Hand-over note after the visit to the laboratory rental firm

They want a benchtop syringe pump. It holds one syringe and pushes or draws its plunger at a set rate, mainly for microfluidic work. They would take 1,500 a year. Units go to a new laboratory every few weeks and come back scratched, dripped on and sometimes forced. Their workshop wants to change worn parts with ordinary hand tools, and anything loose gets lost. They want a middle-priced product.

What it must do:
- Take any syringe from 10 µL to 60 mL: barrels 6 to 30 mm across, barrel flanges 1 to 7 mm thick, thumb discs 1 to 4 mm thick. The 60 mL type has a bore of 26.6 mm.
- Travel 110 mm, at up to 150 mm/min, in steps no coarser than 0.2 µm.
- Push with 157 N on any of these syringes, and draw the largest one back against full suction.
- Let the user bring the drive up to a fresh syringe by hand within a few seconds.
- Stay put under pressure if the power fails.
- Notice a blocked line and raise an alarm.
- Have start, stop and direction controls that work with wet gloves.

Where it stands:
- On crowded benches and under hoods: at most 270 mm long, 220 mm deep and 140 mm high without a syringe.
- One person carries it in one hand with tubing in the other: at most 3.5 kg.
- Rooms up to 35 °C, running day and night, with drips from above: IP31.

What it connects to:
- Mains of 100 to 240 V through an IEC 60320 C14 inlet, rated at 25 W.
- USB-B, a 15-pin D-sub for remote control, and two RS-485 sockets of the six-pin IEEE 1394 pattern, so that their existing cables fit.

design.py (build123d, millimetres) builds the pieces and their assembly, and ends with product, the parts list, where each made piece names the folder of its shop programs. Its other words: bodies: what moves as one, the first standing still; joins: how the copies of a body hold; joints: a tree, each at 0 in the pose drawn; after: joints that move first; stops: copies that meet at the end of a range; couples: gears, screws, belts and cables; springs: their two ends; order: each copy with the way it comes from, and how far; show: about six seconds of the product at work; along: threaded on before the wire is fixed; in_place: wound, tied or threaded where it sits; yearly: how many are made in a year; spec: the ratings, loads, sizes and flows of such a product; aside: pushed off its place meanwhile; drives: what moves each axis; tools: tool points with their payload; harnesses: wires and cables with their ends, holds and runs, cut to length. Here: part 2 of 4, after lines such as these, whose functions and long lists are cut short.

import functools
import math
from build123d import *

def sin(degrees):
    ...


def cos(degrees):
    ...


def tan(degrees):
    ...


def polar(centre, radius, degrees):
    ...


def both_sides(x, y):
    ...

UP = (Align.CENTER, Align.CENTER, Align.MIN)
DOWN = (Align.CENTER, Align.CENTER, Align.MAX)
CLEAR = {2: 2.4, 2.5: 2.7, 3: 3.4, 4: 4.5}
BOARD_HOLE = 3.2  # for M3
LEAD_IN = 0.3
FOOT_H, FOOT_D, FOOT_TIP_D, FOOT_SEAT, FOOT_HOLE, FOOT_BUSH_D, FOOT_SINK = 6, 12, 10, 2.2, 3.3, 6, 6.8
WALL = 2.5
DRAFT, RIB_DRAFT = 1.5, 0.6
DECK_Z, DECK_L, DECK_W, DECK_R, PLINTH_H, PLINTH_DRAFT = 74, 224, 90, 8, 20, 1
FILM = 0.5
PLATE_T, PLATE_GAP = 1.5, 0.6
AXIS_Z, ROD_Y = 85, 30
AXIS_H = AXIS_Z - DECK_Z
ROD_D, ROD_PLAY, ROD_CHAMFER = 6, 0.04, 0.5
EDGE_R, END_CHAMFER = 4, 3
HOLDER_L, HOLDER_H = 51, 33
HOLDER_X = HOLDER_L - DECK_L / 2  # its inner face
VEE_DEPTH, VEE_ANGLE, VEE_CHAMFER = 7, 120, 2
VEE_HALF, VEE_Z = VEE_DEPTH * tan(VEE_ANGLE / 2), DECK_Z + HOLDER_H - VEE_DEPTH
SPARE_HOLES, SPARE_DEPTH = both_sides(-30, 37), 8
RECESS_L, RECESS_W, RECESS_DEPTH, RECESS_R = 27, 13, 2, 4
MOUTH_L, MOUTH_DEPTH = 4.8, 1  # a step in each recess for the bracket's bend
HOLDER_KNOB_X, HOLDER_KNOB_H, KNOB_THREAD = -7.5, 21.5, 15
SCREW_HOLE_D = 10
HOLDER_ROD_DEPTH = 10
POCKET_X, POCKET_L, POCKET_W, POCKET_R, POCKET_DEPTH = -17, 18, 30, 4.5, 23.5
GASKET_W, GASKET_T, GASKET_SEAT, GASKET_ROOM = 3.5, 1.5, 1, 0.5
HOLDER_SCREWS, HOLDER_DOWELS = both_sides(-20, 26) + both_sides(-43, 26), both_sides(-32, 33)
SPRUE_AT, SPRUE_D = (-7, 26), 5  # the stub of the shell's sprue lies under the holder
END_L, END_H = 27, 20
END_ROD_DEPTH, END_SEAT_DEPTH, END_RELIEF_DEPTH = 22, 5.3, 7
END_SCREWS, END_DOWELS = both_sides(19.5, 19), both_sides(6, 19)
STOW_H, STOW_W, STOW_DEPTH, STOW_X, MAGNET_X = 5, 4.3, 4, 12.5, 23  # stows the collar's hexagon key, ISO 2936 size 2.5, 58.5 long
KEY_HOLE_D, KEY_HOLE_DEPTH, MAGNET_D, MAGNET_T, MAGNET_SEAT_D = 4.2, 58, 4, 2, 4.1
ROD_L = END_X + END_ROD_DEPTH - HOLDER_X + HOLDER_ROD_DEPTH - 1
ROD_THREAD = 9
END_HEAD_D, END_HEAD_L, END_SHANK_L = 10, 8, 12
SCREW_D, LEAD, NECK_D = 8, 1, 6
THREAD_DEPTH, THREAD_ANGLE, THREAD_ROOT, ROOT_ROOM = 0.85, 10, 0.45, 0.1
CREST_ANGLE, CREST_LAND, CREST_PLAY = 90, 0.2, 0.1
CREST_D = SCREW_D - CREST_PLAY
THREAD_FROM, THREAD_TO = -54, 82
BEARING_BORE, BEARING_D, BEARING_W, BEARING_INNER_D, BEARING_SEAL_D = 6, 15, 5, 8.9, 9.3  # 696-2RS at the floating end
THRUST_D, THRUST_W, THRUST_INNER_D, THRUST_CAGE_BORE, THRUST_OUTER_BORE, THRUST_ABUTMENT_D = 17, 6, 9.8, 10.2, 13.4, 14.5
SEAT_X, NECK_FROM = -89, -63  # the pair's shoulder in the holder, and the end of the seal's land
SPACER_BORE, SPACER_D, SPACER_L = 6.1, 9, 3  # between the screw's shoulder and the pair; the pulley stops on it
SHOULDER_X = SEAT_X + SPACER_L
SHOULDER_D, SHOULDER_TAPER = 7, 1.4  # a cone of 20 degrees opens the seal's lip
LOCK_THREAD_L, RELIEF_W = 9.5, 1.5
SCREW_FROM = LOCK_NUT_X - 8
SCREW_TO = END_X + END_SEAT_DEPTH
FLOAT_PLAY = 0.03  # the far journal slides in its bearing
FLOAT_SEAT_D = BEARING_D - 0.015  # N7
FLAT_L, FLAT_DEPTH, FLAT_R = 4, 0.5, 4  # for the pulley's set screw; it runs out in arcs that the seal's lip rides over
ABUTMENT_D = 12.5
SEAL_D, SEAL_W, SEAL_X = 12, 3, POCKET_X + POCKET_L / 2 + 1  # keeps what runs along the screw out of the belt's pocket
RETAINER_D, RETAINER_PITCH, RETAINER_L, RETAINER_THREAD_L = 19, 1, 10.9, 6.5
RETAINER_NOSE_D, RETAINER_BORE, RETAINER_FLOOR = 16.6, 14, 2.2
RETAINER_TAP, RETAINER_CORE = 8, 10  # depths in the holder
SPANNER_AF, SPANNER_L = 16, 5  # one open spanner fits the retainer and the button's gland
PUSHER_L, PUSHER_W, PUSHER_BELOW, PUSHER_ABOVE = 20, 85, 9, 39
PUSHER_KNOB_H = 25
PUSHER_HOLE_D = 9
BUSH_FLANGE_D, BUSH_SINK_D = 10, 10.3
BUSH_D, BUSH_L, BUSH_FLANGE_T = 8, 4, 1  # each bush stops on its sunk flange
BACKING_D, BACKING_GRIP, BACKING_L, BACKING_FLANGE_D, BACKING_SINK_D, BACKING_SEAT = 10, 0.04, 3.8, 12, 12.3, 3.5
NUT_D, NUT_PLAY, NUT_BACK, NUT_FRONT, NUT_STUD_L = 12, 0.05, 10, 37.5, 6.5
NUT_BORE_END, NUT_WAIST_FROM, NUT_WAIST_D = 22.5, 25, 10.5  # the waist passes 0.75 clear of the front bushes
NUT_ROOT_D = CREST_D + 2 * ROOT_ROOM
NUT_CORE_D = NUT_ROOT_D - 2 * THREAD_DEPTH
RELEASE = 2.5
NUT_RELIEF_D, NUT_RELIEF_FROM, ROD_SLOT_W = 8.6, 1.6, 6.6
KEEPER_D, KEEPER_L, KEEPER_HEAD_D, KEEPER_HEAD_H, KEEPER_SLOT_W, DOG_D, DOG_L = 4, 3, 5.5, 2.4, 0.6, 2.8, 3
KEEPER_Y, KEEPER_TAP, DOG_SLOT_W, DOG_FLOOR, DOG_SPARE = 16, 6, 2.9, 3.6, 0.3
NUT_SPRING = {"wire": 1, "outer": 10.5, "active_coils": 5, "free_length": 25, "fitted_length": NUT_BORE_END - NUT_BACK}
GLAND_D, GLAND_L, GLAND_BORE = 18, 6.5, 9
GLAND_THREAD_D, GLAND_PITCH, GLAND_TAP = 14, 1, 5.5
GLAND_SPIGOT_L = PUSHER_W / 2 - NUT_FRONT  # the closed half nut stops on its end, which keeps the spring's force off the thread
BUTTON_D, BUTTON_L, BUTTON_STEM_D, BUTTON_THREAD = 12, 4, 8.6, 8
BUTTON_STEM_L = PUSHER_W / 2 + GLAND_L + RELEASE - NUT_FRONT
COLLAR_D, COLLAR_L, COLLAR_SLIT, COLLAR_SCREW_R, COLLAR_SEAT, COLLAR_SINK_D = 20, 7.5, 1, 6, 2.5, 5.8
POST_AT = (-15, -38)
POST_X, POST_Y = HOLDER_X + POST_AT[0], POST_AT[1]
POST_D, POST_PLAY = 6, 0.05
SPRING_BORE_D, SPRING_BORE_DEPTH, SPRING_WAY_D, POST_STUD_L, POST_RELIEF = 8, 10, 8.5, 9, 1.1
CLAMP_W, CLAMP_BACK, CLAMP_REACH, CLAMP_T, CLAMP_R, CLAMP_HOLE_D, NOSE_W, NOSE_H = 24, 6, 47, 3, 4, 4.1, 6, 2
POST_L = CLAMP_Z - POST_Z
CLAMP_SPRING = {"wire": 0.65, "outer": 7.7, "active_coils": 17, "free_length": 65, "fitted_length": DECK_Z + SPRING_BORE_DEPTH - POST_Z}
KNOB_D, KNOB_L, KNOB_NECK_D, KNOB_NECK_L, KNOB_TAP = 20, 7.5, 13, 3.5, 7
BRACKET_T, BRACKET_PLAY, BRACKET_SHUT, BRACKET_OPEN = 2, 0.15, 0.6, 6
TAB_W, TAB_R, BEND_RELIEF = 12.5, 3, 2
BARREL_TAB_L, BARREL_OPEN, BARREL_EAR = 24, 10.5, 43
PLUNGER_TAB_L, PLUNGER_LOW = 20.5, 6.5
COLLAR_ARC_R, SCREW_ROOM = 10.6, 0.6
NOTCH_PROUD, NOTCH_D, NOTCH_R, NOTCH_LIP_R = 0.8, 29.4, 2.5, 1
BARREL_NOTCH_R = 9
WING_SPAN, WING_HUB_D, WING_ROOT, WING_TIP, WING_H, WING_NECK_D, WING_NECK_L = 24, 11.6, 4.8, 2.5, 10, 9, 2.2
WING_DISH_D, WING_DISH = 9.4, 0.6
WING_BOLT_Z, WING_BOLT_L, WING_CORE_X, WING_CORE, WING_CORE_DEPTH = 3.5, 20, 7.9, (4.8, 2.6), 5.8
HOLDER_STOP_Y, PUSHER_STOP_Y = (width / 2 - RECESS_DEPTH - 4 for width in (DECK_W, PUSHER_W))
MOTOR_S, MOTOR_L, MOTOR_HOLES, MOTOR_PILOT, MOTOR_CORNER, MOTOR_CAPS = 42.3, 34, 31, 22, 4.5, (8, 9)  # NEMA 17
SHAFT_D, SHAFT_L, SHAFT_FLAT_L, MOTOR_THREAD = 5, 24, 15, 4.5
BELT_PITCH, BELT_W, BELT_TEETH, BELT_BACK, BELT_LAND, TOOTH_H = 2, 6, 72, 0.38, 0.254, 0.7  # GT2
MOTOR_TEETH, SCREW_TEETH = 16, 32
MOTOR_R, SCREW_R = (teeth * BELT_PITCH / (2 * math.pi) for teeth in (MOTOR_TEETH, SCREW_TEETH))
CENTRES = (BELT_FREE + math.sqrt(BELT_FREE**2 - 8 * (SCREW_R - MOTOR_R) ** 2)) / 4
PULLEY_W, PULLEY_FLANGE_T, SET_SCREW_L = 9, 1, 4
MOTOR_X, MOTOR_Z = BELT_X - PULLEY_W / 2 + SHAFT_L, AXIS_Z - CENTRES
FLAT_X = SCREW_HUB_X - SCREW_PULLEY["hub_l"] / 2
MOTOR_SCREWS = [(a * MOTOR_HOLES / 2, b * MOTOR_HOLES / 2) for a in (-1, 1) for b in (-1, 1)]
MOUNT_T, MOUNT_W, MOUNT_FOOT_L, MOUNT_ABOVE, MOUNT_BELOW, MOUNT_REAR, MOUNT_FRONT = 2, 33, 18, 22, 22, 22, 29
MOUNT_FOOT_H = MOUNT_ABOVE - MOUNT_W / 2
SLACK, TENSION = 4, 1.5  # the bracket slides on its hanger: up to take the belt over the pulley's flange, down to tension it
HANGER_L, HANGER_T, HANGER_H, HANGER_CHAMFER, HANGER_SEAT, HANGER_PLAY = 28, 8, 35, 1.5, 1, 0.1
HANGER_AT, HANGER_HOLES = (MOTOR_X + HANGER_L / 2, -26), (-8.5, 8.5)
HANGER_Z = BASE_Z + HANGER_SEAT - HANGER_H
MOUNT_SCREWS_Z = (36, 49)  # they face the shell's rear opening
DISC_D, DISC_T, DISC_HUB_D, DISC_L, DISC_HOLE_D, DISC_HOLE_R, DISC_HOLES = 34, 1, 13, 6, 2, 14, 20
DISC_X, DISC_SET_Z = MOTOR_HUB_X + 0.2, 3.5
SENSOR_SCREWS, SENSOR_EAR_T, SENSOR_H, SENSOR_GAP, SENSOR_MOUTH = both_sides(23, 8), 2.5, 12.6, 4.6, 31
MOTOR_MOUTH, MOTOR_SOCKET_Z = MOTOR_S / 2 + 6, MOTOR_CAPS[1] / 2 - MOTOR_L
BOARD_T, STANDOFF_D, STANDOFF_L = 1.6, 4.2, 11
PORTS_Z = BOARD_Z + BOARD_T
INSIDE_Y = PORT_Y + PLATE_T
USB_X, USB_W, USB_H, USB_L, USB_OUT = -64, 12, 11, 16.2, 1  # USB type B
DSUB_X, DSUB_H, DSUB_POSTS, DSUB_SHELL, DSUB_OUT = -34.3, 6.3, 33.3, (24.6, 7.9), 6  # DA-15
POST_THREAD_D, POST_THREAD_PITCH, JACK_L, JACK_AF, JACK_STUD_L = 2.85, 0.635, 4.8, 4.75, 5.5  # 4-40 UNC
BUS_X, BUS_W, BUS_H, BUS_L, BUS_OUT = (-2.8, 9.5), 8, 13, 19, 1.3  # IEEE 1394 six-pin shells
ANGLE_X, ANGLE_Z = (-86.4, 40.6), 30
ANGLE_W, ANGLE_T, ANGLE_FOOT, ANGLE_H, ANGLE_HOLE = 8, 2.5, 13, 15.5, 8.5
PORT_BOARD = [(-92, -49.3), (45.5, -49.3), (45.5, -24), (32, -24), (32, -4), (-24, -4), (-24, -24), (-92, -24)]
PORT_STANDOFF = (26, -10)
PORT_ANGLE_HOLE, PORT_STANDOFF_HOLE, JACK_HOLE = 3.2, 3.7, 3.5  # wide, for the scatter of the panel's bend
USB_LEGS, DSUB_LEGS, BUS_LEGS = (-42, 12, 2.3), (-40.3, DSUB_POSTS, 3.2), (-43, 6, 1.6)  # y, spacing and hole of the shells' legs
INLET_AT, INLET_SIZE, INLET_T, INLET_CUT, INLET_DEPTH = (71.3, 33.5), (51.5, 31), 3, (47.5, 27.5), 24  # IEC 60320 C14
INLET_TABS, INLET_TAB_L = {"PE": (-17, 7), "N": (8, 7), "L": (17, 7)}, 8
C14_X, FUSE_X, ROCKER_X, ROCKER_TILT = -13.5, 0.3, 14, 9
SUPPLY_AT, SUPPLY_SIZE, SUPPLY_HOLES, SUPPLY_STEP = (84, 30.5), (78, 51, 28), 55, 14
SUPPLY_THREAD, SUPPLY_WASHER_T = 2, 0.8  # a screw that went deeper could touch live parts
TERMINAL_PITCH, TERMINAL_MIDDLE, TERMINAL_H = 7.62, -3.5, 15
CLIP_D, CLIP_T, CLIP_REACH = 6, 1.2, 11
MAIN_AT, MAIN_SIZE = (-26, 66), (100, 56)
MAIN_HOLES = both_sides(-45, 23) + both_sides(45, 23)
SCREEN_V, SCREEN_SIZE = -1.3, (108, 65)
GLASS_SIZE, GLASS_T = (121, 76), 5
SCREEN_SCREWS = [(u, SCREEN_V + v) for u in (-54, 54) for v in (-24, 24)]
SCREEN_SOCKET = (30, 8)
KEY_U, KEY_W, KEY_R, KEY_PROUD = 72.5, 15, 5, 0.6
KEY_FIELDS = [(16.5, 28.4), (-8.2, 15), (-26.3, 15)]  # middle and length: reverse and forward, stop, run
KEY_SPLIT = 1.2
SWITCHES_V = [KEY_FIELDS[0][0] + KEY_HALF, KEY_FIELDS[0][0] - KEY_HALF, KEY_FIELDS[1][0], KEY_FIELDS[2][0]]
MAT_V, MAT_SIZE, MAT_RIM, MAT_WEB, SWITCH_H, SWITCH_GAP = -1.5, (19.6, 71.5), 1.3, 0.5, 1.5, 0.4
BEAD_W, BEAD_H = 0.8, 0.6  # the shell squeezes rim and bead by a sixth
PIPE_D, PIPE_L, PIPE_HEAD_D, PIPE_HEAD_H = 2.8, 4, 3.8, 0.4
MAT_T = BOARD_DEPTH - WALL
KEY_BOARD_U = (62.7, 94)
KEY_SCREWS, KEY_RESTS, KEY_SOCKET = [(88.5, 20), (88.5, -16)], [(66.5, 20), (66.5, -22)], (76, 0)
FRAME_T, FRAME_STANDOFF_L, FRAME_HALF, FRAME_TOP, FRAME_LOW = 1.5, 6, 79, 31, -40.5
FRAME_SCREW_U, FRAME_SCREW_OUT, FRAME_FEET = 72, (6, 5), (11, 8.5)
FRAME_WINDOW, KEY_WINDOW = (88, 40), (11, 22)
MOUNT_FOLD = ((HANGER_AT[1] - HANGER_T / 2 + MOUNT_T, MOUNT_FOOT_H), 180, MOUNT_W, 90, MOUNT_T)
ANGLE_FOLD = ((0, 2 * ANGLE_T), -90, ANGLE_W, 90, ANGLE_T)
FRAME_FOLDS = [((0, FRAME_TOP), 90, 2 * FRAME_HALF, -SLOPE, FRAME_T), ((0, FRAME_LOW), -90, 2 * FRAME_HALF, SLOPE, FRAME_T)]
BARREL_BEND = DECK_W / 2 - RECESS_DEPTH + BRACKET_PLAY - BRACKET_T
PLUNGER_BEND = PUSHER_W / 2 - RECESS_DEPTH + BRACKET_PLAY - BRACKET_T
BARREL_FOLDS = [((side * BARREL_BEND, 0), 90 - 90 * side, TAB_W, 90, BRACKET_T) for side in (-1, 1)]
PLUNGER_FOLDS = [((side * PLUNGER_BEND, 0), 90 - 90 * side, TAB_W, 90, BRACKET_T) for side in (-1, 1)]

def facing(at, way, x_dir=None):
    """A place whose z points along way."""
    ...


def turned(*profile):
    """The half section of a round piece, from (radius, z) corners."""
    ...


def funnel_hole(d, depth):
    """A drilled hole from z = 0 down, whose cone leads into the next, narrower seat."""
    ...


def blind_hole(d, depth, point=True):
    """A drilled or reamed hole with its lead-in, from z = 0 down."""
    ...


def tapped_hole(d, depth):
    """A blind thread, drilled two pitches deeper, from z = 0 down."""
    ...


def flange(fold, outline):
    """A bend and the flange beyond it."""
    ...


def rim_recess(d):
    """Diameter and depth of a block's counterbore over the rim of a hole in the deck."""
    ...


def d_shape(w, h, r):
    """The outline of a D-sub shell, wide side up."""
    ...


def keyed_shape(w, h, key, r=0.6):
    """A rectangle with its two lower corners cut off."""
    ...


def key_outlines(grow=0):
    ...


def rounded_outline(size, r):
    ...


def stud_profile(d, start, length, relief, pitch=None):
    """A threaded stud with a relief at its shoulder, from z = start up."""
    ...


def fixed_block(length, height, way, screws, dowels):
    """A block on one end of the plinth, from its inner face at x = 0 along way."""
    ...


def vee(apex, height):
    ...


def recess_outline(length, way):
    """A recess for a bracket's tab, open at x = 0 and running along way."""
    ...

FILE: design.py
def make_holder_block():
    apex = HOLDER_H - VEE_DEPTH
    seat = HOLDER_L + SEAT_X - HOLDER_X
    with BuildPart() as holder:
        add(fixed_block(HOLDER_L, HOLDER_H, -1, HOLDER_SCREWS, HOLDER_DOWELS))
        with BuildSketch(Plane.YZ):
            add(vee(apex, 2 * VEE_DEPTH))
        extrude(amount=-HOLDER_L, mode=Mode.SUBTRACT)
        for x, drop in ((0, VEE_CHAMFER / sin(VEE_ANGLE / 2)), (-VEE_CHAMFER, 0)):  # room for the root of the barrel's flange
            with BuildSketch(Plane.YZ.offset(x)):
                add(vee(apex - drop, 2 * VEE_DEPTH))
        loft(ruled=True, mode=Mode.SUBTRACT)
        for side in (-1, 1):  # the bracket's tabs and their knobs
            for length, depth in ((RECESS_L, RECESS_DEPTH), (MOUTH_L, RECESS_DEPTH + MOUTH_DEPTH)):
                with BuildSketch(Plane.XZ.offset(side * DECK_W / 2)):
                    with Locations((0, HOLDER_KNOB_H)):
                        add(recess_outline(length, -1))
                extrude(amount=depth, both=True, mode=Mode.SUBTRACT)
            with Locations((HOLDER_KNOB_X, side * HOLDER_STOP_Y, HOLDER_H)):
                add(blind_hole(3, HOLDER_H - HOLDER_KNOB_H, point=False), mode=Mode.SUBTRACT)
            with Locations(facing((HOLDER_KNOB_X, side * (DECK_W / 2 - RECESS_DEPTH), HOLDER_KNOB_H), (0, side, 0))):
                add(tapped_hole(4, KNOB_THREAD), mode=Mode.SUBTRACT)
            with Locations(facing((0, side * ROD_Y, AXIS_H), (1, 0, 0))):
                add(blind_hole(ROD_D, HOLDER_ROD_DEPTH), mode=Mode.SUBTRACT)
        with Locations(*[(x, y, HOLDER_H) for x, y in SPARE_HOLES]):
            add(tapped_hole(4, SPARE_DEPTH), mode=Mode.SUBTRACT)
        with Locations((*POST_AT, HOLDER_H)):
            add(blind_hole(POST_D, HOLDER_H), mode=Mode.SUBTRACT)
        with Locations((*POST_AT, 0)):  # the clamp's spring
            for d, depth in ((SPRING_BORE_D, SPRING_BORE_DEPTH), rim_recess(SPRING_WAY_D)):
                Cylinder(d / 2, depth, align=UP, mode=Mode.SUBTRACT)
        with Locations((*SPRUE_AT, 0)):
            d, depth = rim_recess(SPRUE_D)
            Cylinder(d / 2, depth, align=UP, mode=Mode.SUBTRACT)
        for grow, depth in ((0, POCKET_DEPTH), (GASKET_W + GASKET_ROOM, GASKET_SEAT)):  # pulley and gasket
            with BuildSketch():
                with Locations((POCKET_X, 0)):
                    RectangleRounded(POCKET_L + 2 * grow, POCKET_W + 2 * grow, POCKET_R + grow)
            extrude(amount=depth, mode=Mode.SUBTRACT)
        with Locations(facing((0, 0, AXIS_H), (1, 0, 0))):
            add(blind_hole(SCREW_HOLE_D, -POCKET_X), mode=Mode.SUBTRACT)
        with Locations(facing((-HOLDER_L, 0, AXIS_H), (-1, 0, 0))):  # retainer, bearings and seal
            add(blind_hole(RETAINER_D, RETAINER_TAP, point=False), mode=Mode.SUBTRACT)
            add(funnel_hole(RETAINER_D - RETAINER_PITCH, RETAINER_CORE), mode=Mode.SUBTRACT)
            Cylinder(THRUST_D / 2, seat, align=DOWN, mode=Mode.SUBTRACT)
            add(funnel_hole(THRUST_ABUTMENT_D, HOLDER_L + POCKET_X + POCKET_L / 2), mode=Mode.SUBTRACT)
            Cylinder(SEAL_D / 2, HOLDER_L + SEAL_X + SEAL_W, align=DOWN, mode=Mode.SUBTRACT)
    return holder.part


def make_end_block():
    with BuildPart() as block:
        add(fixed_block(END_L, END_H, 1, END_SCREWS, END_DOWELS))
        with Locations(*[facing((0, y, AXIS_H), (-1, 0, 0)) for y in (-ROD_Y, ROD_Y)]):
            add(blind_hole(ROD_D, END_ROD_DEPTH, point=False), mode=Mode.SUBTRACT)
            Hole(CLEAR[4] / 2)
        with Locations(facing((0, 0, AXIS_H), (-1, 0, 0))):
            add(blind_hole(FLOAT_SEAT_D, END_SEAT_DEPTH, point=False), mode=Mode.SUBTRACT)
            Cylinder(ABUTMENT_D / 2, END_RELIEF_DEPTH, align=DOWN, mode=Mode.SUBTRACT)
        with BuildSketch(Plane.XZ.offset(DECK_W / 2)):
            SlotCenterPoint((END_L, STOW_H), (STOW_X, STOW_H), STOW_W)
        extrude(amount=-STOW_DEPTH, mode=Mode.SUBTRACT)
        for x, d, depth in ((STOW_X, KEY_HOLE_D, KEY_HOLE_DEPTH), (MAGNET_X, MAGNET_SEAT_D, MAGNET_T)):
            with Locations(facing((x, STOW_DEPTH - DECK_W / 2, STOW_H), (0, -1, 0))):
                Cylinder(d / 2, depth, align=DOWN, mode=Mode.SUBTRACT)
    return block.part


def make_guide_rod():
    with BuildPart() as rod:
        Cylinder((ROD_D - ROD_PLAY) / 2, ROD_L, align=DOWN)
        chamfer(rod.edges().filter_by(GeomType.CIRCLE), ROD_CHAMFER)
        add(tapped_hole(4, ROD_THREAD), mode=Mode.SUBTRACT)
    return rod.part


def make_end_screw():
    with BuildPart() as screw:
        Cylinder(END_HEAD_D / 2, END_HEAD_L, align=UP)
        Cylinder(2, END_SHANK_L, align=DOWN)
        rims = screw.edges().filter_by(GeomType.CIRCLE)
        chamfer(rims.group_by(SortBy.RADIUS)[-1] + rims.group_by(Axis.Z)[0], 0.5)
    return screw.part


def lead_screw_profile():
    """From the lock nut's end to the floating bearing; z is the slide's x."""
    journal, far, bar, crest, neck = BEARING_BORE / 2, (BEARING_BORE - FLOAT_PLAY) / 2, SCREW_D / 2, CREST_D / 2, NECK_D / 2
    return [(journal - 0.6, SCREW_FROM), (journal, SCREW_FROM + 0.6), (journal, SHOULDER_X), (SHOULDER_D / 2, SHOULDER_X),
            (bar, SHOULDER_X + SHOULDER_TAPER), (bar, NECK_FROM), (neck, NECK_FROM + bar - neck),
            (neck, THREAD_FROM), (crest, THREAD_FROM + crest - neck), (crest, THREAD_TO - crest + far), (far, THREAD_TO),
            (far, SCREW_TO - 0.6), (far - 0.6, SCREW_TO)]


def thread_turn(root_r, way):
    """One right-hand turn of the feed thread's groove, starting on +x at z = 0; way is 1 if it opens outward."""
    root, mouth, flank, bevel = THREAD_ROOT / 2, (LEAD - CREST_LAND) / 2, tan(THREAD_ANGLE / 2), tan(CREST_ANGLE / 2)
    knee = (root + THREAD_DEPTH * bevel - mouth) / (bevel - flank)
    lip = mouth + 0.01 * bevel
    side = [(root_r + way * height, z) for height, z in ((0, root), (knee, root + knee * flank), (THREAD_DEPTH + 0.01, lip), (THREAD_DEPTH + 0.1, lip))]
    with BuildPart() as groove:
        with BuildLine() as path:
            Helix(LEAD, LEAD, root_r)
        sweep(turned(*[(r, -z) for r, z in side], *side[::-1]), path.line, is_frenet=True)
    return groove.part


def make_lead_screw():
    with BuildPart() as screw:
        revolve(turned((0, SCREW_FROM), *lead_screw_profile(), (0, SCREW_TO)), Axis.Z)
        with Locations(*[(0, 0, z) for z in range(THREAD_FROM - LEAD, THREAD_TO + LEAD, LEAD)]):
            add(thread_turn(CREST_D / 2 - THREAD_DEPTH, 1), mode=Mode.SUBTRACT)
        with BuildSketch(Plane.XZ):
            with Locations((SCREW_D / 2 - FLAT_DEPTH, FLAT_X)):
                RectangleRounded(3 * FLAT_R, FLAT_L + 2 * FLAT_R, FLAT_R, align=(Align.MIN, Align.CENTER))
        extrude(amount=SCREW_D, both=True, mode=Mode.SUBTRACT)
    return screw.part


def ring(bore, d, length):
    with BuildPart() as tube:
        Cylinder(d / 2, length, align=UP)
        Hole(bore / 2)
    return tube.part


def make_spacer():
    return ring(SPACER_BORE, SPACER_D, SPACER_L)


def retainer_profile():
    nose, crest, step = RETAINER_NOSE_D / 2, RETAINER_D / 2, RETAINER_L - RETAINER_THREAD_L
    return [(nose - 0.2, 0), (nose, -0.2), (nose, -step), (crest - 0.7, -step), (crest, -step - 0.7), (crest, -RETAINER_L)]


def make_bearing_retainer():
    with BuildPart() as retainer:
        revolve(turned((0, 0), *retainer_profile(), (0, -RETAINER_L)), Axis.Z)
        Cylinder(RETAINER_BORE / 2, RETAINER_L - RETAINER_FLOOR, align=DOWN, mode=Mode.SUBTRACT)
        with BuildSketch(Plane.XY.offset(-RETAINER_L)):
            add(hexagon(SPANNER_AF))
        extrude(amount=-SPANNER_L)
    return retainer.part


# ======== Pusher
def pusher_section():
    with BuildSketch() as section:
        with Locations((0, -PUSHER_BELOW)):
            Rectangle(PUSHER_W, PUSHER_BELOW + PUSHER_ABOVE, align=(Align.CENTER, Align.MIN))
        fillet(section.vertices().group_by(Axis.Y)[-1], EDGE_R)
    return section.sketch


def make_pusher():
    with BuildPart() as pusher:
        with BuildSketch(Plane.YZ):
            add(pusher_section())
            Circle(PUSHER_HOLE_D / 2, mode=Mode.SUBTRACT)
        extrude(amount=PUSHER_L / 2, both=True)
        chamfer(pusher.faces().filter_by(Axis.X).edges(), LEAD_IN)
        with Locations(*[facing((side * (PUSHER_L / 2 - BUSH_FLANGE_T), y, 0), (side, 0, 0)) for side in (-1, 1) for y in (-ROD_Y, ROD_Y)]):
            Cylinder(BUSH_SINK_D / 2, BUSH_FLANGE_T, align=UP, mode=Mode.SUBTRACT)
            add(blind_hole(BUSH_D, PUSHER_L / 2, point=False), mode=Mode.SUBTRACT)
        for side in (-1, 1):  # the bracket's tabs and their knobs
            for length, depth in ((PUSHER_L + 2 * RECESS_R, RECESS_DEPTH), (MOUTH_L, RECESS_DEPTH + MOUTH_DEPTH)):
                with BuildSketch(Plane.XZ.offset(side * PUSHER_W / 2)):
                    with Locations((-PUSHER_L / 2, PUSHER_KNOB_H)):
                        add(recess_outline(length, 1))
                extrude(amount=depth, both=True, mode=Mode.SUBTRACT)
            with Locations(facing((PUSHER_L / 2, side * PUSHER_STOP_Y, PUSHER_KNOB_H), (1, 0, 0))):
                add(blind_hole(3, PUSHER_L / 2, point=False), mode=Mode.SUBTRACT)
            with Locations(facing((0, side * (PUSHER_W / 2 - RECESS_DEPTH), PUSHER_KNOB_H), (0, side, 0))):
                add(tapped_hole(4, KNOB_THREAD), mode=Mode.SUBTRACT)
        with Locations(facing((0, PUSHER_W / 2, 0), (0, 1, 0))):
            add(blind_hole(NUT_D, PUSHER_W / 2 + NUT_BORE_END, point=False), mode=Mode.SUBTRACT)
            add(blind_hole(GLAND_THREAD_D, GLAND_TAP, point=False), mode=Mode.SUBTRACT)
            add(funnel_hole(GLAND_THREAD_D - GLAND_PITCH, GLAND_TAP + 2 * GLAND_PITCH), mode=Mode.SUBTRACT)
        with Locations(facing((BUSH_FLANGE_T - PUSHER_L / 2, 0, 0), (-1, 0, 0))):
            Cylinder(BACKING_SINK_D / 2, BUSH_FLANGE_T, align=UP, mode=Mode.SUBTRACT)
            add(blind_hole(BACKING_D, BACKING_SEAT, point=False), mode=Mode.SUBTRACT)
        with Locations(facing((-PUSHER_L / 2, KEEPER_Y, 0), (-1, 0, 0))):
            add(blind_hole(KEEPER_D, KEEPER_TAP), mode=Mode.SUBTRACT)
    return pusher.part


def backing_profile():
    """From the nose, which has a lead-in of 20 degrees, to the flange, which seats on z = 0."""
    shank, rim, nose = (BACKING_D + BACKING_GRIP) / 2, BACKING_FLANGE_D / 2, BUSH_FLANGE_T - BACKING_L
    return [(shank - LEAD_IN * tan(20), nose), (shank, nose + LEAD_IN), (shank, 0), (rim, 0), (rim, BUSH_FLANGE_T)]


def make_backing_bush():
    with BuildPart() as bush:
        revolve(turned((SCREW_D / 2, BUSH_FLANGE_T - BACKING_L), *backing_profile(), (SCREW_D / 2, BUSH_FLANGE_T)), Axis.Z)
        chamfer(bush.edges().filter_by(GeomType.CIRCLE).group_by(SortBy.RADIUS)[0], LEAD_IN)
    return bush.part


# Slots in the half nut: the first and the last centre along it, and the width
NUT_SLOTS = [(NUT_RELIEF_FROM, RELEASE + 0.1, NUT_RELIEF_D), (ROD_Y, ROD_Y + RELEASE, ROD_SLOT_W)]
DOG_SLOT = (KEEPER_Y - DOG_SPARE, KEEPER_Y + RELEASE + DOG_SPARE, DOG_SLOT_W)


def nut_slot(first, last, width):
    with BuildSketch() as slot:
        with Locations((0, (first + last) / 2)):
            SlotCenterToCenter(last - first, width, rotation=90)
    return slot.sketch


def half_nut_profile():
    """From the button's shoulder to the spring's end."""
    r, waist = (NUT_D - NUT_PLAY) / 2, NUT_WAIST_D / 2
    return [(waist - LEAD_IN, NUT_FRONT), (waist, NUT_FRONT - LEAD_IN), (waist, NUT_WAIST_FROM), (r, NUT_WAIST_FROM + waist - r),
            (r, LEAD_IN - NUT_BACK), (r - LEAD_IN, -NUT_BACK)]


def make_half_nut():
    """It lies across the screw, which runs along x, and is threaded on the spring's side only."""
    with BuildPart() as nut:
        revolve(turned((0, NUT_FRONT), *half_nut_profile(), (0, -NUT_BACK)), Axis.Z)
        revolve(turned((0, NUT_FRONT), *stud_profile(5, NUT_FRONT, NUT_STUD_L, RELIEF_W)), Axis.Z)
        with BuildSketch(Plane.YZ):
            Circle(NUT_CORE_D / 2)
            for slot in NUT_SLOTS:
                add(nut_slot(*slot))
        extrude(amount=NUT_D, both=True, mode=Mode.SUBTRACT)
        with BuildSketch(Plane.YZ.offset(-DOG_FLOOR)):
            add(nut_slot(*DOG_SLOT))
        extrude(amount=-NUT_D, mode=Mode.SUBTRACT)
        with Locations(*[facing((x - LEAD / 2, 0, 0), (1, 0, 0), (0, 1, 0)) for x in range(-NUT_D // 2, NUT_D // 2 + LEAD, LEAD)]):
            add(thread_turn(NUT_ROOT_D / 2, -1), mode=Mode.SUBTRACT)
    return nut.part


def gland_profile():
    spigot, head = stud_profile(GLAND_THREAD_D, 0, GLAND_SPIGOT_L, RELIEF_W, GLAND_PITCH), GLAND_D / 2
    return [*spigot[-2::-1], (head, 0), (head, 0.5 - GLAND_L), (head - 0.5, -GLAND_L)]


def make_button_gland():
    with BuildPart() as gland:
        revolve(turned((GLAND_BORE / 2, GLAND_SPIGOT_L), *gland_profile(), (GLAND_BORE / 2, -GLAND_L)), Axis.Z)
        with BuildSketch(Plane.XY.offset(-GLAND_L)):
            add(hexagon(SPANNER_AF))
        extrude(amount=GLAND_L + GLAND_SPIGOT_L, mode=Mode.INTERSECT)
    return gland.part


def knob_profile(neck_d, neck_l, d, length, edge):
    """A head behind a neck, from the neck's end at z = 0 down."""
    neck, r, end = neck_d / 2, d / 2, -neck_l - length
    return [(neck - LEAD_IN, 0), (neck, -LEAD_IN), (neck, -neck_l), (r - edge, -neck_l), (r, -neck_l - edge), (r, end + edge), (r - edge, end)]


BUTTON_PROFILE = knob_profile(BUTTON_STEM_D, BUTTON_STEM_L, BUTTON_D, BUTTON_L, 0.5)
KNOB_PROFILE = knob_profile(KNOB_NECK_D, KNOB_NECK_L, KNOB_D, KNOB_L, 0.7)


def make_release_button():
    with BuildPart() as button:
        revolve(turned((0, 0), *BUTTON_PROFILE, (0, BUTTON_PROFILE[-1][1])), Axis.Z)
        add(tapped_hole(5, BUTTON_THREAD), mode=Mode.SUBTRACT)
    return button.part


def coil_spring(spring):
    return ring(spring["outer"] - 2 * spring["wire"], spring["outer"], spring["fitted_length"])


def make_nut_spring():
    return coil_spring(NUT_SPRING)


def make_stop_collar():
    with BuildPart() as collar:
        add(ring(ROD_D, COLLAR_D, COLLAR_L))
        chamfer(collar.edges().filter_by(GeomType.CIRCLE), LEAD_IN)
        Box(COLLAR_D, COLLAR_SLIT, COLLAR_L, align=(Align.MIN, Align.CENTER, Align.MIN), mode=Mode.SUBTRACT)
        with Locations(facing((COLLAR_SCREW_R, 0, COLLAR_L / 2), (0, 1, 0))):  # clamp screw M3
            Cylinder(3 / 2, COLLAR_D, align=DOWN, mode=Mode.SUBTRACT)
            Cylinder(CLEAR[3] / 2, COLLAR_D, align=UP, mode=Mode.SUBTRACT)
            with Locations((0, 0, COLLAR_SEAT)):
                Cylinder(COLLAR_SINK_D / 2, COLLAR_D, align=UP, mode=Mode.SUBTRACT)
    return collar.part


# ======== Syringe clamps
def make_clamp_post():
    with BuildPart() as post:
        Cylinder((POST_D - POST_PLAY) / 2, POST_L, align=UP)
        Cylinder(4 / 2, POST_L + POST_STUD_L, align=UP)
        chamfer(post.edges().group_by(Axis.Z)[-1], 0.5)
        revolve(turned((0, 0), *[(r, -z) for r, z in stud_profile(4, 0, POST_STUD_L, POST_RELIEF)]), Axis.Z)
    return post.part


def make_clamp_spring():
    return coil_spring(CLAMP_SPRING)


def clamp_outline():
    with BuildSketch() as outline:
        with Locations((0, -CLAMP_BACK)):
            RectangleRounded(CLAMP_W, CLAMP_BACK + CLAMP_REACH, CLAMP_R, align=(Align.CENTER, Align.MIN))
    return outline.sketch


def make_clamp_plate():
    with BuildPart() as plate:
        extrude(clamp_outline(), amount=CLAMP_T)
        chamfer(plate.edges().group_by(Axis.Z)[-1], LEAD_IN)
        with Locations((0, -POST_Y, 0)):  # the nose reaches a thin barrel in the groove
            Box(CLAMP_W, NOSE_W, NOSE_H, align=DOWN)
        Hole(CLAMP_HOLE_D / 2)
    return plate.part


def make_clamp_knob():
    with BuildPart() as knob:
        revolve(turned((0, 0), *KNOB_PROFILE, (0, KNOB_PROFILE[-1][1])), Axis.Z)
        add(tapped_hole(4, KNOB_TAP), mode=Mode.SUBTRACT)
    return knob.part


def bracket_tab(length, knob, widest):
    """A side tab, slotted for gaps up to widest; knob is the knob's distance from the block's face."""
    with BuildSketch() as tab:
        Rectangle(length - BRACKET_T, TAB_W, align=(Align.MIN, Align.CENTER))
        fillet(tab.vertices().group_by(Axis.X)[-1], TAB_R)
        with Locations((knob - BRACKET_T + (BRACKET_SHUT + widest) / 2, 0)):
            SlotOverall(widest - BRACKET_SHUT + 4, CLEAR[4], mode=Mode.SUBTRACT)
    return tab.sketch


def barrel_tab():
    return bracket_tab(BARREL_TAB_L, -HOLDER_KNOB_X, BARREL_OPEN)


def plunger_tab():
    return bracket_tab(PLUNGER_TAB_L, PUSHER_L / 2, BRACKET_OPEN)


def barrel_bracket_outline():
    top, axis, half = HOLDER_H - HOLDER_KNOB_H, AXIS_H - HOLDER_KNOB_H, TAB_W / 2
    with BuildSketch() as outline:
        Polygon((-BARREL_EAR, half), (BARREL_EAR, half), (BARREL_EAR, top), (-BARREL_EAR, top), align=None)
        fillet(outline.vertices().group_by(Axis.Y)[-1], 2.5)
        Rectangle(2 * BARREL_BEND, TAB_W)
        with Locations(*[(side * BARREL_EAR, half + BEND_RELIEF / 2) for side in (-1, 1)]):
            SlotOverall(2 * (BARREL_EAR - BARREL_BEND) + 2.4, BEND_RELIEF, mode=Mode.SUBTRACT)
        add(vee(top - VEE_DEPTH, 2 * VEE_DEPTH), mode=Mode.SUBTRACT)
        fillet(outline.vertices().filter_by_position(Axis.X, -1, 1), BARREL_NOTCH_R)
        with Locations((-ROD_Y, axis), (ROD_Y, axis)):
            Circle(COLLAR_ARC_R, mode=Mode.SUBTRACT)
        with Locations((0, axis)):
            Rectangle(2 * ROD_Y, SCREW_D + 2 * SCREW_ROOM, mode=Mode.SUBTRACT)
    return outline.sketch


def make_barrel_bracket():
    with BuildPart() as bracket:
        extrude(barrel_bracket_outline(), amount=BRACKET_T)
        for fold in BARREL_FOLDS:
            add(flange(fold, barrel_tab()))
    return bracket.part


def plunger_bracket_outline():
    top, low, half = PUSHER_ABOVE - PUSHER_KNOB_H, PLUNGER_LOW - PUSHER_KNOB_H, PUSHER_W / 2
    r, flank = NOTCH_D / 2, VEE_ANGLE / 2
    apex = VEE_Z + NOTCH_PROUD / sin(flank) - AXIS_Z - PUSHER_KNOB_H
    centre = (0, apex + r / sin(flank))
    with BuildSketch() as outline:
        Polygon((-half, low), (half, low), (half, top), (-half, top), align=None)
        fillet(outline.vertices().group_by(Axis.Y)[-1], EDGE_R)
        with BuildLine():
            bay = CenterArc(centre, r, -flank, 180 + VEE_ANGLE)
            FilletPolyline(bay @ 1, (0, apex), bay @ 0, radius=NOTCH_R)
        make_face(mode=Mode.SUBTRACT)
        fillet(outline.vertices().filter_by_position(Axis.X, -r, r).group_by(Axis.Y)[-1], NOTCH_LIP_R)
        with Locations((-half, 0), (half, 0)):
            Rectangle(2 * (half - PLUNGER_BEND), TAB_W + BEND_RELIEF, mode=Mode.SUBTRACT)
            with GridLocations(0, TAB_W + BEND_RELIEF, 1, 2):
                SlotOverall(2 * (half - PLUNGER_BEND) + 2.4, BEND_RELIEF, mode=Mode.SUBTRACT)
        with Locations((-ROD_Y, -PUSHER_KNOB_H), (ROD_Y, -PUSHER_KNOB_H)):
            Circle(COLLAR_ARC_R, mode=Mode.SUBTRACT)
    return outline.sketch


def make_plunger_bracket():
    with BuildPart() as bracket:
        extrude(plunger_bracket_outline(), amount=BRACKET_T)
        for fold in PLUNGER_FOLDS:
            add(flange(fold, plunger_tab()))
    return bracket.part

def wing_outline(inset=0):
    tip, end, root = WING_SPAN / 2 - inset, WING_TIP - inset, WING_ROOT - inset
    with BuildSketch() as wings:
        Polygon((-tip, -end), (0, -root), (tip, -end), (tip, end), (0, root), (-tip, end), align=None)
        Circle(WING_HUB_D / 2 - inset)
        fillet(wings.vertices(), 2)
    return wings.sketch


def wing_cores():
    """The hollows under the wings"""
    with BuildPart() as cores:
        with BuildSketch(Plane.XY.offset(WING_NECK_L)):
            with PolarLocations(WING_CORE_X, 2):
                SlotOverall(*WING_CORE)
        extrude(amount=WING_CORE_DEPTH, taper=DRAFT)
    return cores.part


def make_wing_knob():
    dish_r = (WING_DISH_D**2 / 4 + WING_DISH**2) / (2 * WING_DISH)
    with BuildPart() as knob:
        for z in (WING_NECK_L, WING_H):
            with BuildSketch(Plane.XY.offset(z)):
                add(wing_outline((z - WING_NECK_L) * tan(DRAFT)))
        loft(ruled=True)
        fillet(knob.edges().group_by(Axis.Z)[-1], 0.6)
        Cone(WING_NECK_D / 2, WING_NECK_D / 2 + 0.1, WING_NECK_L, align=UP)
        with Locations((0, 0, WING_H - WING_DISH + dish_r)):
            Sphere(dish_r, rotation=(90, 0, 0), mode=Mode.SUBTRACT)
        add(wing_cores(), mode=Mode.SUBTRACT)
        with Locations((0, 0, WING_BOLT_Z)):
            add(make_knob_bolt(), mode=Mode.SUBTRACT)
    return knob.part


# ======== Drive
def motor_bracket_outline():
    bend, low = MOUNT_FOLD[0][0], MOUNT_ABOVE - MOUNT_W
    with BuildSketch() as outline:
        Polygon((-MOUNT_REAR, -MOUNT_BELOW), (MOUNT_FRONT, -MOUNT_BELOW), (MOUNT_FRONT, MOUNT_ABOVE), (bend, MOUNT_ABOVE),
                (bend, low), (-MOUNT_REAR, low), align=None)
        fillet(outline.vertices().filter_by_position(Axis.X, -MOUNT_REAR, MOUNT_FRONT), 3)
        Circle((MOTOR_PILOT + 0.3) / 2, mode=Mode.SUBTRACT)
        with Locations(*MOTOR_SCREWS):
            Circle(CLEAR[3] / 2, mode=Mode.SUBTRACT)
    return outline.sketch


def foot_outline(length, width, r, holes=(), d=0):
    """A flange with two round corners and its screw holes."""
    with BuildSketch() as outline:
        Rectangle(length, width, align=(Align.MIN, Align.CENTER))
        fillet(outline.vertices().group_by(Axis.X)[-1], r)
        for at in holes:
            with Locations(at):
                Circle(d / 2, mode=Mode.SUBTRACT)
    return outline.sketch


def motor_bracket_foot():
    with BuildSketch() as foot:
        add(foot_outline(MOUNT_FOOT_L, MOUNT_W, 3))
        with Locations(*[(HANGER_L / 2 - MOUNT_T, MOTOR_Z + MOUNT_FOOT_H - z + (SLACK - TENSION) / 2) for z in MOUNT_SCREWS_Z]):
            SlotCenterToCenter(SLACK + TENSION, CLEAR[4], rotation=90, mode=Mode.SUBTRACT)
    return foot.sketch


def make_motor_bracket():
    with BuildPart() as bracket:
        extrude(motor_bracket_outline(), amount=MOUNT_T)
        add(flange(MOUNT_FOLD, motor_bracket_foot()))
        with Locations(*SENSOR_SCREWS):
            Hole(2 / 2)
    return bracket.part


def make_motor_hanger():
    """The bracket's corner slides on two of its faces, which keep the pulleys in line."""
    with BuildPart() as hanger:
        Box(HANGER_L, HANGER_T, HANGER_H, align=UP)
        chamfer(hanger.edges().filter_by(Axis.Z).group_by(Axis.X)[0].sort_by(Axis.Y)[0], HANGER_CHAMFER)
        with Locations(*[facing((x, 0, 0), (0, 0, -1)) for x in HANGER_HOLES]):
            add(blind_hole(CLEAR[4], HANGER_H + 1), mode=Mode.SUBTRACT)
        with Locations(*[facing((0, -HANGER_T / 2, z - HANGER_Z), (0, -1, 0)) for z in MOUNT_SCREWS_Z]):
            add(blind_hole(4, HANGER_T + 1), mode=Mode.SUBTRACT)
    return hanger.part


def make_stall_disc():
    with BuildPart() as disc:
        Cylinder(DISC_D / 2, DISC_T, align=UP)
        Cylinder(DISC_HUB_D / 2, DISC_L, align=UP)
        Hole(SHAFT_D / 2)
        chamfer(disc.edges().group_by(Axis.Z)[-1], LEAD_IN)
        with PolarLocations(DISC_HOLE_R, DISC_HOLES):
            Hole(DISC_HOLE_D / 2)
        with Locations(facing((0, 0, DISC_SET_Z), (1, 0, 0))):
            Cylinder(3 / 2, DISC_HUB_D / 2, align=UP, mode=Mode.SUBTRACT)
    return disc.part


# ======== Screen, keys and boards
def display_frame_outline():
    with BuildSketch() as outline:
        with Locations((KEY_U, (KEY_SCREWS[0][1] + KEY_SCREWS[1][1]) / 2)):  # the arm under the key board
            RectangleRounded(2 * (KEY_BOARD_U[1] + 1 - KEY_U), KEY_SCREWS[0][1] - KEY_SCREWS[1][1] + 13, 3)
        with Locations((0, FRAME_LOW)):
            Rectangle(2 * FRAME_HALF, FRAME_TOP - FRAME_LOW, align=(Align.CENTER, Align.MIN))
        RectangleRounded(*FRAME_WINDOW, 3, mode=Mode.SUBTRACT)
        with Locations(KEY_SOCKET):
            RectangleRounded(*KEY_WINDOW, 2, mode=Mode.SUBTRACT)
        for places, d in ((SCREEN_SCREWS, CLEAR[3]), (KEY_SCREWS + KEY_RESTS, STANDOFF_D)):
            with Locations(*places):
                Circle(d / 2, mode=Mode.SUBTRACT)
    return outline.sketch


def display_frame_feet():
    return [foot_outline(length, 2 * FRAME_HALF, 3, both_sides(out, FRAME_SCREW_U), CLEAR[3]) for length, out in zip(FRAME_FEET, FRAME_SCREW_OUT)]


def make_display_frame():
    with BuildPart() as frame:
        extrude(display_frame_outline(), amount=FRAME_T)
        for fold, foot in zip(FRAME_FOLDS, display_frame_feet()):
            add(flange(fold, foot))
    return frame.part


def make_keypad():
    """Four keys on a thin web, whose rim seals between the key board and the shell."""
    with BuildPart() as keypad:
        with BuildSketch():
            with Locations((KEY_U, MAT_V)):
                RectangleRounded(*MAT_SIZE, KEY_R + MAT_RIM)
        extrude(amount=MAT_T)
        with BuildSketch():
            with Locations((KEY_U, MAT_V)):
                RectangleRounded(MAT_SIZE[0] - 2 * MAT_RIM, MAT_SIZE[1] - 2 * MAT_RIM, KEY_R)
        extrude(amount=MAT_T - MAT_WEB, mode=Mode.SUBTRACT)
        with BuildSketch(Plane.XY.offset(MAT_T)):
            add(key_outlines())
        extrude(amount=WALL + KEY_PROUD)
        fillet(keypad.edges().group_by(Axis.Z)[-1], 0.5)
        with Locations((KEY_U, KEY_FIELDS[0][0], MAT_T)):
            Box(KEY_W + 1, KEY_SPLIT, 2 * WALL, align=UP, mode=Mode.SUBTRACT)
        with BuildSketch(Plane.XY.offset(MAT_T)):
            with Locations((KEY_U, MAT_V)):
                RectangleRounded(*MAT_SIZE, KEY_R + MAT_RIM)
                RectangleRounded(MAT_SIZE[0] - 2 * BEAD_W, MAT_SIZE[1] - 2 * BEAD_W, KEY_R + MAT_RIM - BEAD_W, mode=Mode.SUBTRACT)
        extrude(amount=BEAD_H)
        with Locations(*[(KEY_U, v, MAT_T) for v in SWITCHES_V]):
            Cylinder(2, MAT_T - SWITCH_H - SWITCH_GAP, align=DOWN)
    return keypad.part


def board_angle_outline():
    with BuildSketch() as outline:
        with Locations(ANGLE_FOLD[0]):
            add(foot_outline(ANGLE_FOOT - 2 * ANGLE_T, ANGLE_W, 2), rotation=90)
    return outline.sketch


def board_angle_leg():
    return foot_outline(ANGLE_H - 2 * ANGLE_T, ANGLE_W, 2)


def make_board_angle():
    with BuildPart() as angle:
        extrude(board_angle_outline(), amount=ANGLE_T)
        add(flange(ANGLE_FOLD, board_angle_leg()))
        with Locations((0, ANGLE_HOLE, 0), facing((0, 0, ANGLE_Z - PORTS_Z), (0, -1, 0))):
            Hole(2.5 / 2)
    return angle.part


def main_board_outline():
    return rounded_outline(MAIN_SIZE, 2)


def make_main_board():
    with BuildPart() as board:
        extrude(main_board_outline(), amount=BOARD_T)
        with Locations(*MAIN_HOLES):
            Hole(BOARD_HOLE / 2)
    return board.part


def port_board_outline():
    with BuildSketch() as outline:
        Polygon(*PORT_BOARD, align=None)
        fillet(outline.vertices(), 1.5)
    return outline.sketch


ANGLE_HOLES = [(x, INSIDE_Y + ANGLE_HOLE) for x in ANGLE_X]


def make_port_board():
    with BuildPart() as board:
        extrude(port_board_outline(), amount=BOARD_T)
        with Locations(*ANGLE_HOLES):
            Hole(PORT_ANGLE_HOLE / 2)
        with Locations(PORT_STANDOFF):
            Hole(PORT_STANDOFF_HOLE / 2)
        for x, (y, spacing, d) in ((USB_X, USB_LEGS), (DSUB_X, DSUB_LEGS), *((x, BUS_LEGS) for x in BUS_X)):
            with Locations((x, y)), GridLocations(spacing, 0, 2, 1):
                Hole(d / 2)
    return board.part


def key_board_outline():
    with BuildSketch() as outline:
        with Locations((sum(KEY_BOARD_U) / 2, MAT_V)):
            RectangleRounded(KEY_BOARD_U[1] - KEY_BOARD_U[0], MAT_SIZE[1], 2)
    return outline.sketch


def make_key_board():
    with BuildPart() as board:
        extrude(key_board_outline(), amount=BOARD_T)
        with Locations(*KEY_SCREWS):
            Hole(BOARD_HOLE / 2)
    return board.part


# ======== Bought units
def plug_socket(pins):
    """A JST PH socket with its mouth at z = 0 and its row along x."""
    with BuildPart() as socket:
        Box(2 * pins + 3.4, 6, 6, align=DOWN)
        Box(2 * pins + 2, 4.7, 5, align=DOWN, mode=Mode.SUBTRACT)
    return socket.part


def motor_section():
    with BuildSketch() as section:
        Rectangle(MOTOR_S, MOTOR_S)
        chamfer(section.vertices(), MOTOR_CORNER)
    return section.sketch


def make_motor_body():
    with BuildPart() as motor:
        extrude(motor_section(), amount=-MOTOR_L)
        with BuildSketch(Plane.XY.offset(-MOTOR_CAPS[0])):  # the stack between the end caps
            add(motor_section())
            Circle(25, mode=Mode.SUBTRACT)
        extrude(amount=sum(MOTOR_CAPS) - MOTOR_L, mode=Mode.SUBTRACT)
        Cylinder(MOTOR_PILOT / 2, 2, align=UP)
        with Locations((0, 0, 2)):
            Hole(SHAFT_D / 2 + 0.05, MOTOR_L)
        with Locations(*MOTOR_SCREWS):
            Hole(3 / 2, MOTOR_THREAD)
        with Locations(facing((0, -MOTOR_MOUTH, MOTOR_SOCKET_Z), (0, -1, 0), (1, 0, 0))):
            add(plug_socket(6))
    return motor.part


def make_motor_shaft():
    with BuildPart() as shaft:
        with Locations((0, 0, SHAFT_L)):
            Cylinder(SHAFT_D / 2, SHAFT_L + MOTOR_L - 2.2, align=DOWN)
        chamfer(shaft.edges().group_by(Axis.Z)[-1], LEAD_IN)
        with Locations((SHAFT_D / 2, 0, SHAFT_L)):
            Box(2 * FLAT_DEPTH, SHAFT_D, SHAFT_FLAT_L, align=DOWN, mode=Mode.SUBTRACT)
    return shaft.part


def make_pulley(teeth, bore, hub, hub_l, flange, screw):
    tip = teeth * BELT_PITCH / (2 * math.pi) - BELT_LAND
    with BuildPart() as pulley:
        Cylinder(hub / 2, hub_l, align=UP)
        with Locations((0, 0, hub_l), (0, 0, hub_l + PULLEY_W - PULLEY_FLANGE_T)):
            Cylinder(flange / 2, PULLEY_FLANGE_T, align=UP)
        with BuildSketch(Plane.XY.offset(hub_l)):
            Circle(tip)
            with PolarLocations(tip, teeth):
                SlotOverall(1.5, 1.25, mode=Mode.SUBTRACT)
        extrude(amount=PULLEY_W)
        Hole(bore / 2)
        with Locations(*[facing((0, 0, hub_l / 2), way) for way in ((1, 0, 0), (0, 1, 0))]):
            Cylinder(screw / 2, hub, align=UP, mode=Mode.SUBTRACT)
    return pulley.part


BELT_LEAN = math.degrees(math.asin((SCREW_R - MOTOR_R) / CENTRES))


def belt_loop(out):
    """The line out from the pitch line, round the screw's pulley at the origin and the motor's on +x."""
    big, small, motor = SCREW_R + out, MOTOR_R + out, (CENTRES, 0)
    with BuildSketch() as loop:
        with BuildLine():
            upper = CenterArc((0, 0), big, 90 - BELT_LEAN, 180 + 2 * BELT_LEAN)
            lower = CenterArc(motor, small, BELT_LEAN - 90, 180 - 2 * BELT_LEAN)
            Line(upper @ 1, lower @ 0)
            Line(lower @ 1, upper @ 0)
        make_face()
    return loop.sketch


def belt_tooth(k):
    """The middle of the k-th tooth from the top of the screw's pulley, down one side."""
    along, inward = k * BELT_PITCH, BELT_LAND + TOOTH_H - 0.55
    wrap, run = SCREW_R * math.radians(90 + BELT_LEAN), CENTRES * cos(BELT_LEAN)
    if along < wrap:
        return polar((0, 0), SCREW_R - inward, 180 - math.degrees(along / SCREW_R))
    if along < wrap + run:
        return polar(polar((0, 0), SCREW_R - inward, 90 - BELT_LEAN), along - wrap, -BELT_LEAN)
    return polar((CENTRES, 0), MOTOR_R - inward, (BELT_TEETH / 2 - k) * 360 / MOTOR_TEETH)


def make_belt():
    side = [belt_tooth(k) for k in range(BELT_TEETH // 2 + 1)]
    with BuildPart() as belt:
        with BuildSketch():
            add(belt_loop(BELT_BACK))
            add(belt_loop(-BELT_LAND), mode=Mode.SUBTRACT)
            with Locations(*side, *[(x, -y) for x, y in side[1:-1]]):
                Circle(0.55)
        extrude(amount=BELT_W / 2, both=True)
    return belt.part


def make_stall_sensor():
    """A slotted light barrier; x is the distance from the motor's shaft."""
    with BuildPart() as sensor:
        with Locations((SENSOR_MOUTH - 6, 0, 0)):
            Box(13.5, 6.4, SENSOR_H, align=(Align.MAX, Align.CENTER, Align.MIN))
        with Locations((0, 0, SENSOR_H / 2)):
            Box(DISC_D + 4, 8, SENSOR_GAP, mode=Mode.SUBTRACT)
        with BuildSketch():
            SlotCenterPoint((SENSOR_SCREWS[0][0], 0), SENSOR_SCREWS[0], 7)
            with Locations(*SENSOR_SCREWS):
                Circle(CLEAR[2] / 2, mode=Mode.SUBTRACT)
        extrude(amount=SENSOR_EAR_T)
        with Locations(facing((SENSOR_MOUTH, 0, SENSOR_H / 2 + 1), (1, 0, 0), (0, 0, 1))):
            add(plug_socket(3))
    return sensor.part


def make_display():
    """Its glass lies on z = 0, the board and four threaded bushes behind."""
    back = -GLASS_T - BOARD_T
    with BuildPart() as display:
        with Locations((0, SCREEN_V)):
            Box(*GLASS_SIZE, -back, align=DOWN)
        with Locations(*[(u, v, back) for u, v in SCREEN_SCREWS]):
            Cylinder(2.8, FRAME_STANDOFF_L - FRAME_T, align=DOWN)
            Cylinder(3 / 2, FRAME_STANDOFF_L - FRAME_T, align=DOWN, mode=Mode.SUBTRACT)
        with Locations((-10, 0, back)):
            Box(50, 28, 2, align=DOWN)  # the controller's shield
        with Locations((*SCREEN_SOCKET, back - 6)):
            add(plug_socket(4), rotation=(180, 0, 0))
    return display.part


def terminal_y(k):
    return TERMINAL_MIDDLE + (k - 2) * TERMINAL_PITCH


def make_power_supply():
    length, width, height = SUPPLY_SIZE
    row = (length - SUPPLY_STEP) / 2
    with BuildPart() as supply:
        Box(length, width, 1.5, align=UP)
        with Locations((-SUPPLY_STEP / 2, 0, 0)):
            Box(length - SUPPLY_STEP, width, height, align=UP)
            with Locations((0, 0, height)), GridLocations(8, 8, 6, 4):
                Cylinder(2.5, 2, mode=Mode.SUBTRACT)
        with Locations((row - 1, TERMINAL_MIDDLE, 0)):
            Box(SUPPLY_STEP - 2, 5 * TERMINAL_PITCH, TERMINAL_H, align=UP)
            with GridLocations(0, TERMINAL_PITCH, 1, 6):
                Box(SUPPLY_STEP - 2, 1, height - 5, align=UP)
        with Locations(*[(row, terminal_y(k), TERMINAL_H) for k in range(5)]):
            Cylinder(2.6, 2.5, align=UP)
        with GridLocations(SUPPLY_HOLES, 0, 2, 1):
            Cylinder(3 / 2, SUPPLY_THREAD + 0.5, align=UP, mode=Mode.SUBTRACT)
    return supply.part


def make_mains_inlet():
    """C14 inlet, fuse drawer and switch in one snap-in frame, wired inside; its flange seats on z = 0."""
    panel, half = PLATE_T + FILM + 0.05, INLET_CUT[1] / 2
    with BuildPart() as inlet:
        extrude(rounded_outline(INLET_SIZE, 2.5), amount=INLET_T)
        fillet(inlet.edges().group_by(Axis.Z)[-1], 0.8)
        extrude(rounded_outline((INLET_CUT[0] - 0.4, INLET_CUT[1] - 0.4), 2), amount=-INLET_DEPTH)
        with BuildSketch(Plane.XY.offset(INLET_T)):
            with Locations((C14_X, 0)):
                add(keyed_shape(24.6, 16.6, 5, 1.2), rotation=-90)
        extrude(amount=-16.5, mode=Mode.SUBTRACT)
        with Locations(*[(C14_X + x, y, INLET_T - 17) for x, y in ((2, -7), (2, 7), (-2, 0))]):
            Box(4, 2, 15.5, align=UP)
        with BuildSketch(Plane.XY.offset(INLET_T)):  # the fuse drawer and its finger notch
            with Locations((FUSE_X, 0)):
                Rectangle(9, 24)
                Rectangle(8.2, 23.2, mode=Mode.SUBTRACT)
            with Locations((FUSE_X - 3.5, 0)):
                Rectangle(2, 6)
        extrude(amount=-1.5, mode=Mode.SUBTRACT)
        with Locations((ROCKER_X, 0, INLET_T)):
            Box(15, 21, 1, align=UP)
            Box(11.4, 16.4, 16, mode=Mode.SUBTRACT)
        with Locations(*[(x, y, -INLET_DEPTH) for x, y in INLET_TABS.values()]):
            Box(4.8, 0.8, INLET_TAB_L, align=DOWN)
        for side in (-1, 1):  # snaps
            with BuildSketch(Plane.YZ):
                Polygon((side * (half - 0.5), -panel), (side * (half + 0.7), -panel), (side * (half - 0.5), -panel - 7), align=None)
            extrude(amount=4, both=True)
    return inlet.part


def make_rocker():
    with BuildPart() as rocker:
        with BuildSketch(Plane.YZ):
            with BuildLine():
                ThreePointArc((7.5, 3.4), (0, 2.4), (-7.5, 3.4))
                Polyline((-7.5, 3.4), (-7, -3), (7, -3), (7.5, 3.4))
            make_face()
        extrude(amount=5.5, both=True)
    return rocker.part


def make_usb_socket():
    """Its mouth is at z = 0, and y = 0 stands on the board."""
    with BuildPart() as socket:
        with Locations((0, USB_H / 2, 0)):
            Box(USB_W, USB_H, USB_L, align=DOWN)
        with BuildSketch():
            with Locations((0, USB_H / 2 + 0.4)):
                add(keyed_shape(8.5, 7.8, 1.6, 0.4), rotation=180)
                Rectangle(5.6, 3.2, mode=Mode.SUBTRACT)
        extrude(amount=-9, mode=Mode.SUBTRACT)
    return socket.part


def make_bus_socket():
    with BuildPart() as socket:
        with BuildSketch():
            with Locations((0, BUS_H / 2)):
                add(keyed_shape(BUS_W, BUS_H, 2.2))
        extrude(amount=-BUS_L)
        with Locations((0, BUS_H / 2, -BUS_L)):
            Box(BUS_W, BUS_H, BUS_L - 10, align=UP)
        with BuildSketch():
            with Locations((0, BUS_H / 2)):
                add(keyed_shape(BUS_W - 1.8, BUS_H - 1.8, 1.7, 0.4))
                Rectangle(1.6, 7, mode=Mode.SUBTRACT)
        extrude(amount=-9, mode=Mode.SUBTRACT)
    return socket.part


def make_dsub_socket():
    """Its flange bears on the panel at z = 0."""
    with BuildPart() as socket:
        Box(39.2, 2 * DSUB_H, 12.5, align=DOWN)
        with BuildSketch():
            add(d_shape(*DSUB_SHELL, 2.5))
            for y, count in ((1.42, 8), (-1.42, 7)):
                with Locations((0, y)), GridLocations(2.77, 0, count, 1):
                    Circle(0.55, mode=Mode.SUBTRACT)
        extrude(amount=DSUB_OUT)
        with GridLocations(DSUB_POSTS, 0, 2, 1):
            Hole(POST_THREAD_D / 2, 5)
    return socket.part


def hexagon(af):
    with BuildSketch() as section:
        RegularPolygon(af / 2, 6, major_radius=False)
    return section.sketch


def make_jack_post():
    with BuildPart() as post:
        extrude(hexagon(JACK_AF), amount=JACK_L)
        Cylinder(POST_THREAD_D / 2, JACK_STUD_L, align=DOWN)
        with Locations((0, 0, JACK_L)):
            Hole(POST_THREAD_D / 2, JACK_L - 0.8)
    return post.part


def make_foot():
    with BuildPart() as foot:
        Cone(FOOT_TIP_D / 2, FOOT_D / 2, FOOT_H, align=DOWN)
        fillet(foot.edges().group_by(Axis.Z)[0], 0.8)
        with Locations(facing((0, 0, -FOOT_H), (0, 0, -1))):
            CounterBoreHole(FOOT_BUSH_D / 2, FOOT_SINK / 2, FOOT_H - FOOT_SEAT)
    return foot.part


def make_shaft_seal():
    lip, out = SCREW_D / 2, SEAL_D / 2
    with BuildPart() as seal:
        revolve(turned((lip + 0.4, 0), (out, 0), (out, SEAL_W - LEAD_IN), (out - LEAD_IN, SEAL_W), (out - 0.8, SEAL_W), (out - 0.8, 1),
                       (lip + 0.9, 1), (lip + 0.5, SEAL_W - LEAD_IN), (lip, SEAL_W - LEAD_IN), (lip, SEAL_W - 1)), Axis.Z)
    return seal.part


def make_light_pipe():
    with BuildPart() as pipe:
        Cylinder(PIPE_HEAD_D / 2, PIPE_HEAD_H, align=UP)
        fillet(pipe.edges().group_by(Axis.Z)[-1], 0.3)
        Cylinder(PIPE_D / 2, PIPE_L, align=DOWN)
    return pipe.part


def make_cable_clip():
    with BuildPart() as clip:
        with BuildSketch(Plane.XZ):
            with Locations((-5, 0)):
                Rectangle(CLIP_REACH + 5, 2 * CLIP_T, align=(Align.MIN, Align.MIN))
            with Locations((CLIP_REACH, CLIP_D / 2 + CLIP_T)):
                Circle(CLIP_D / 2 + CLIP_T)
                Circle(CLIP_D / 2, mode=Mode.SUBTRACT)
        extrude(amount=5, both=True)
        Hole(4.4 / 2)
    return clip.part
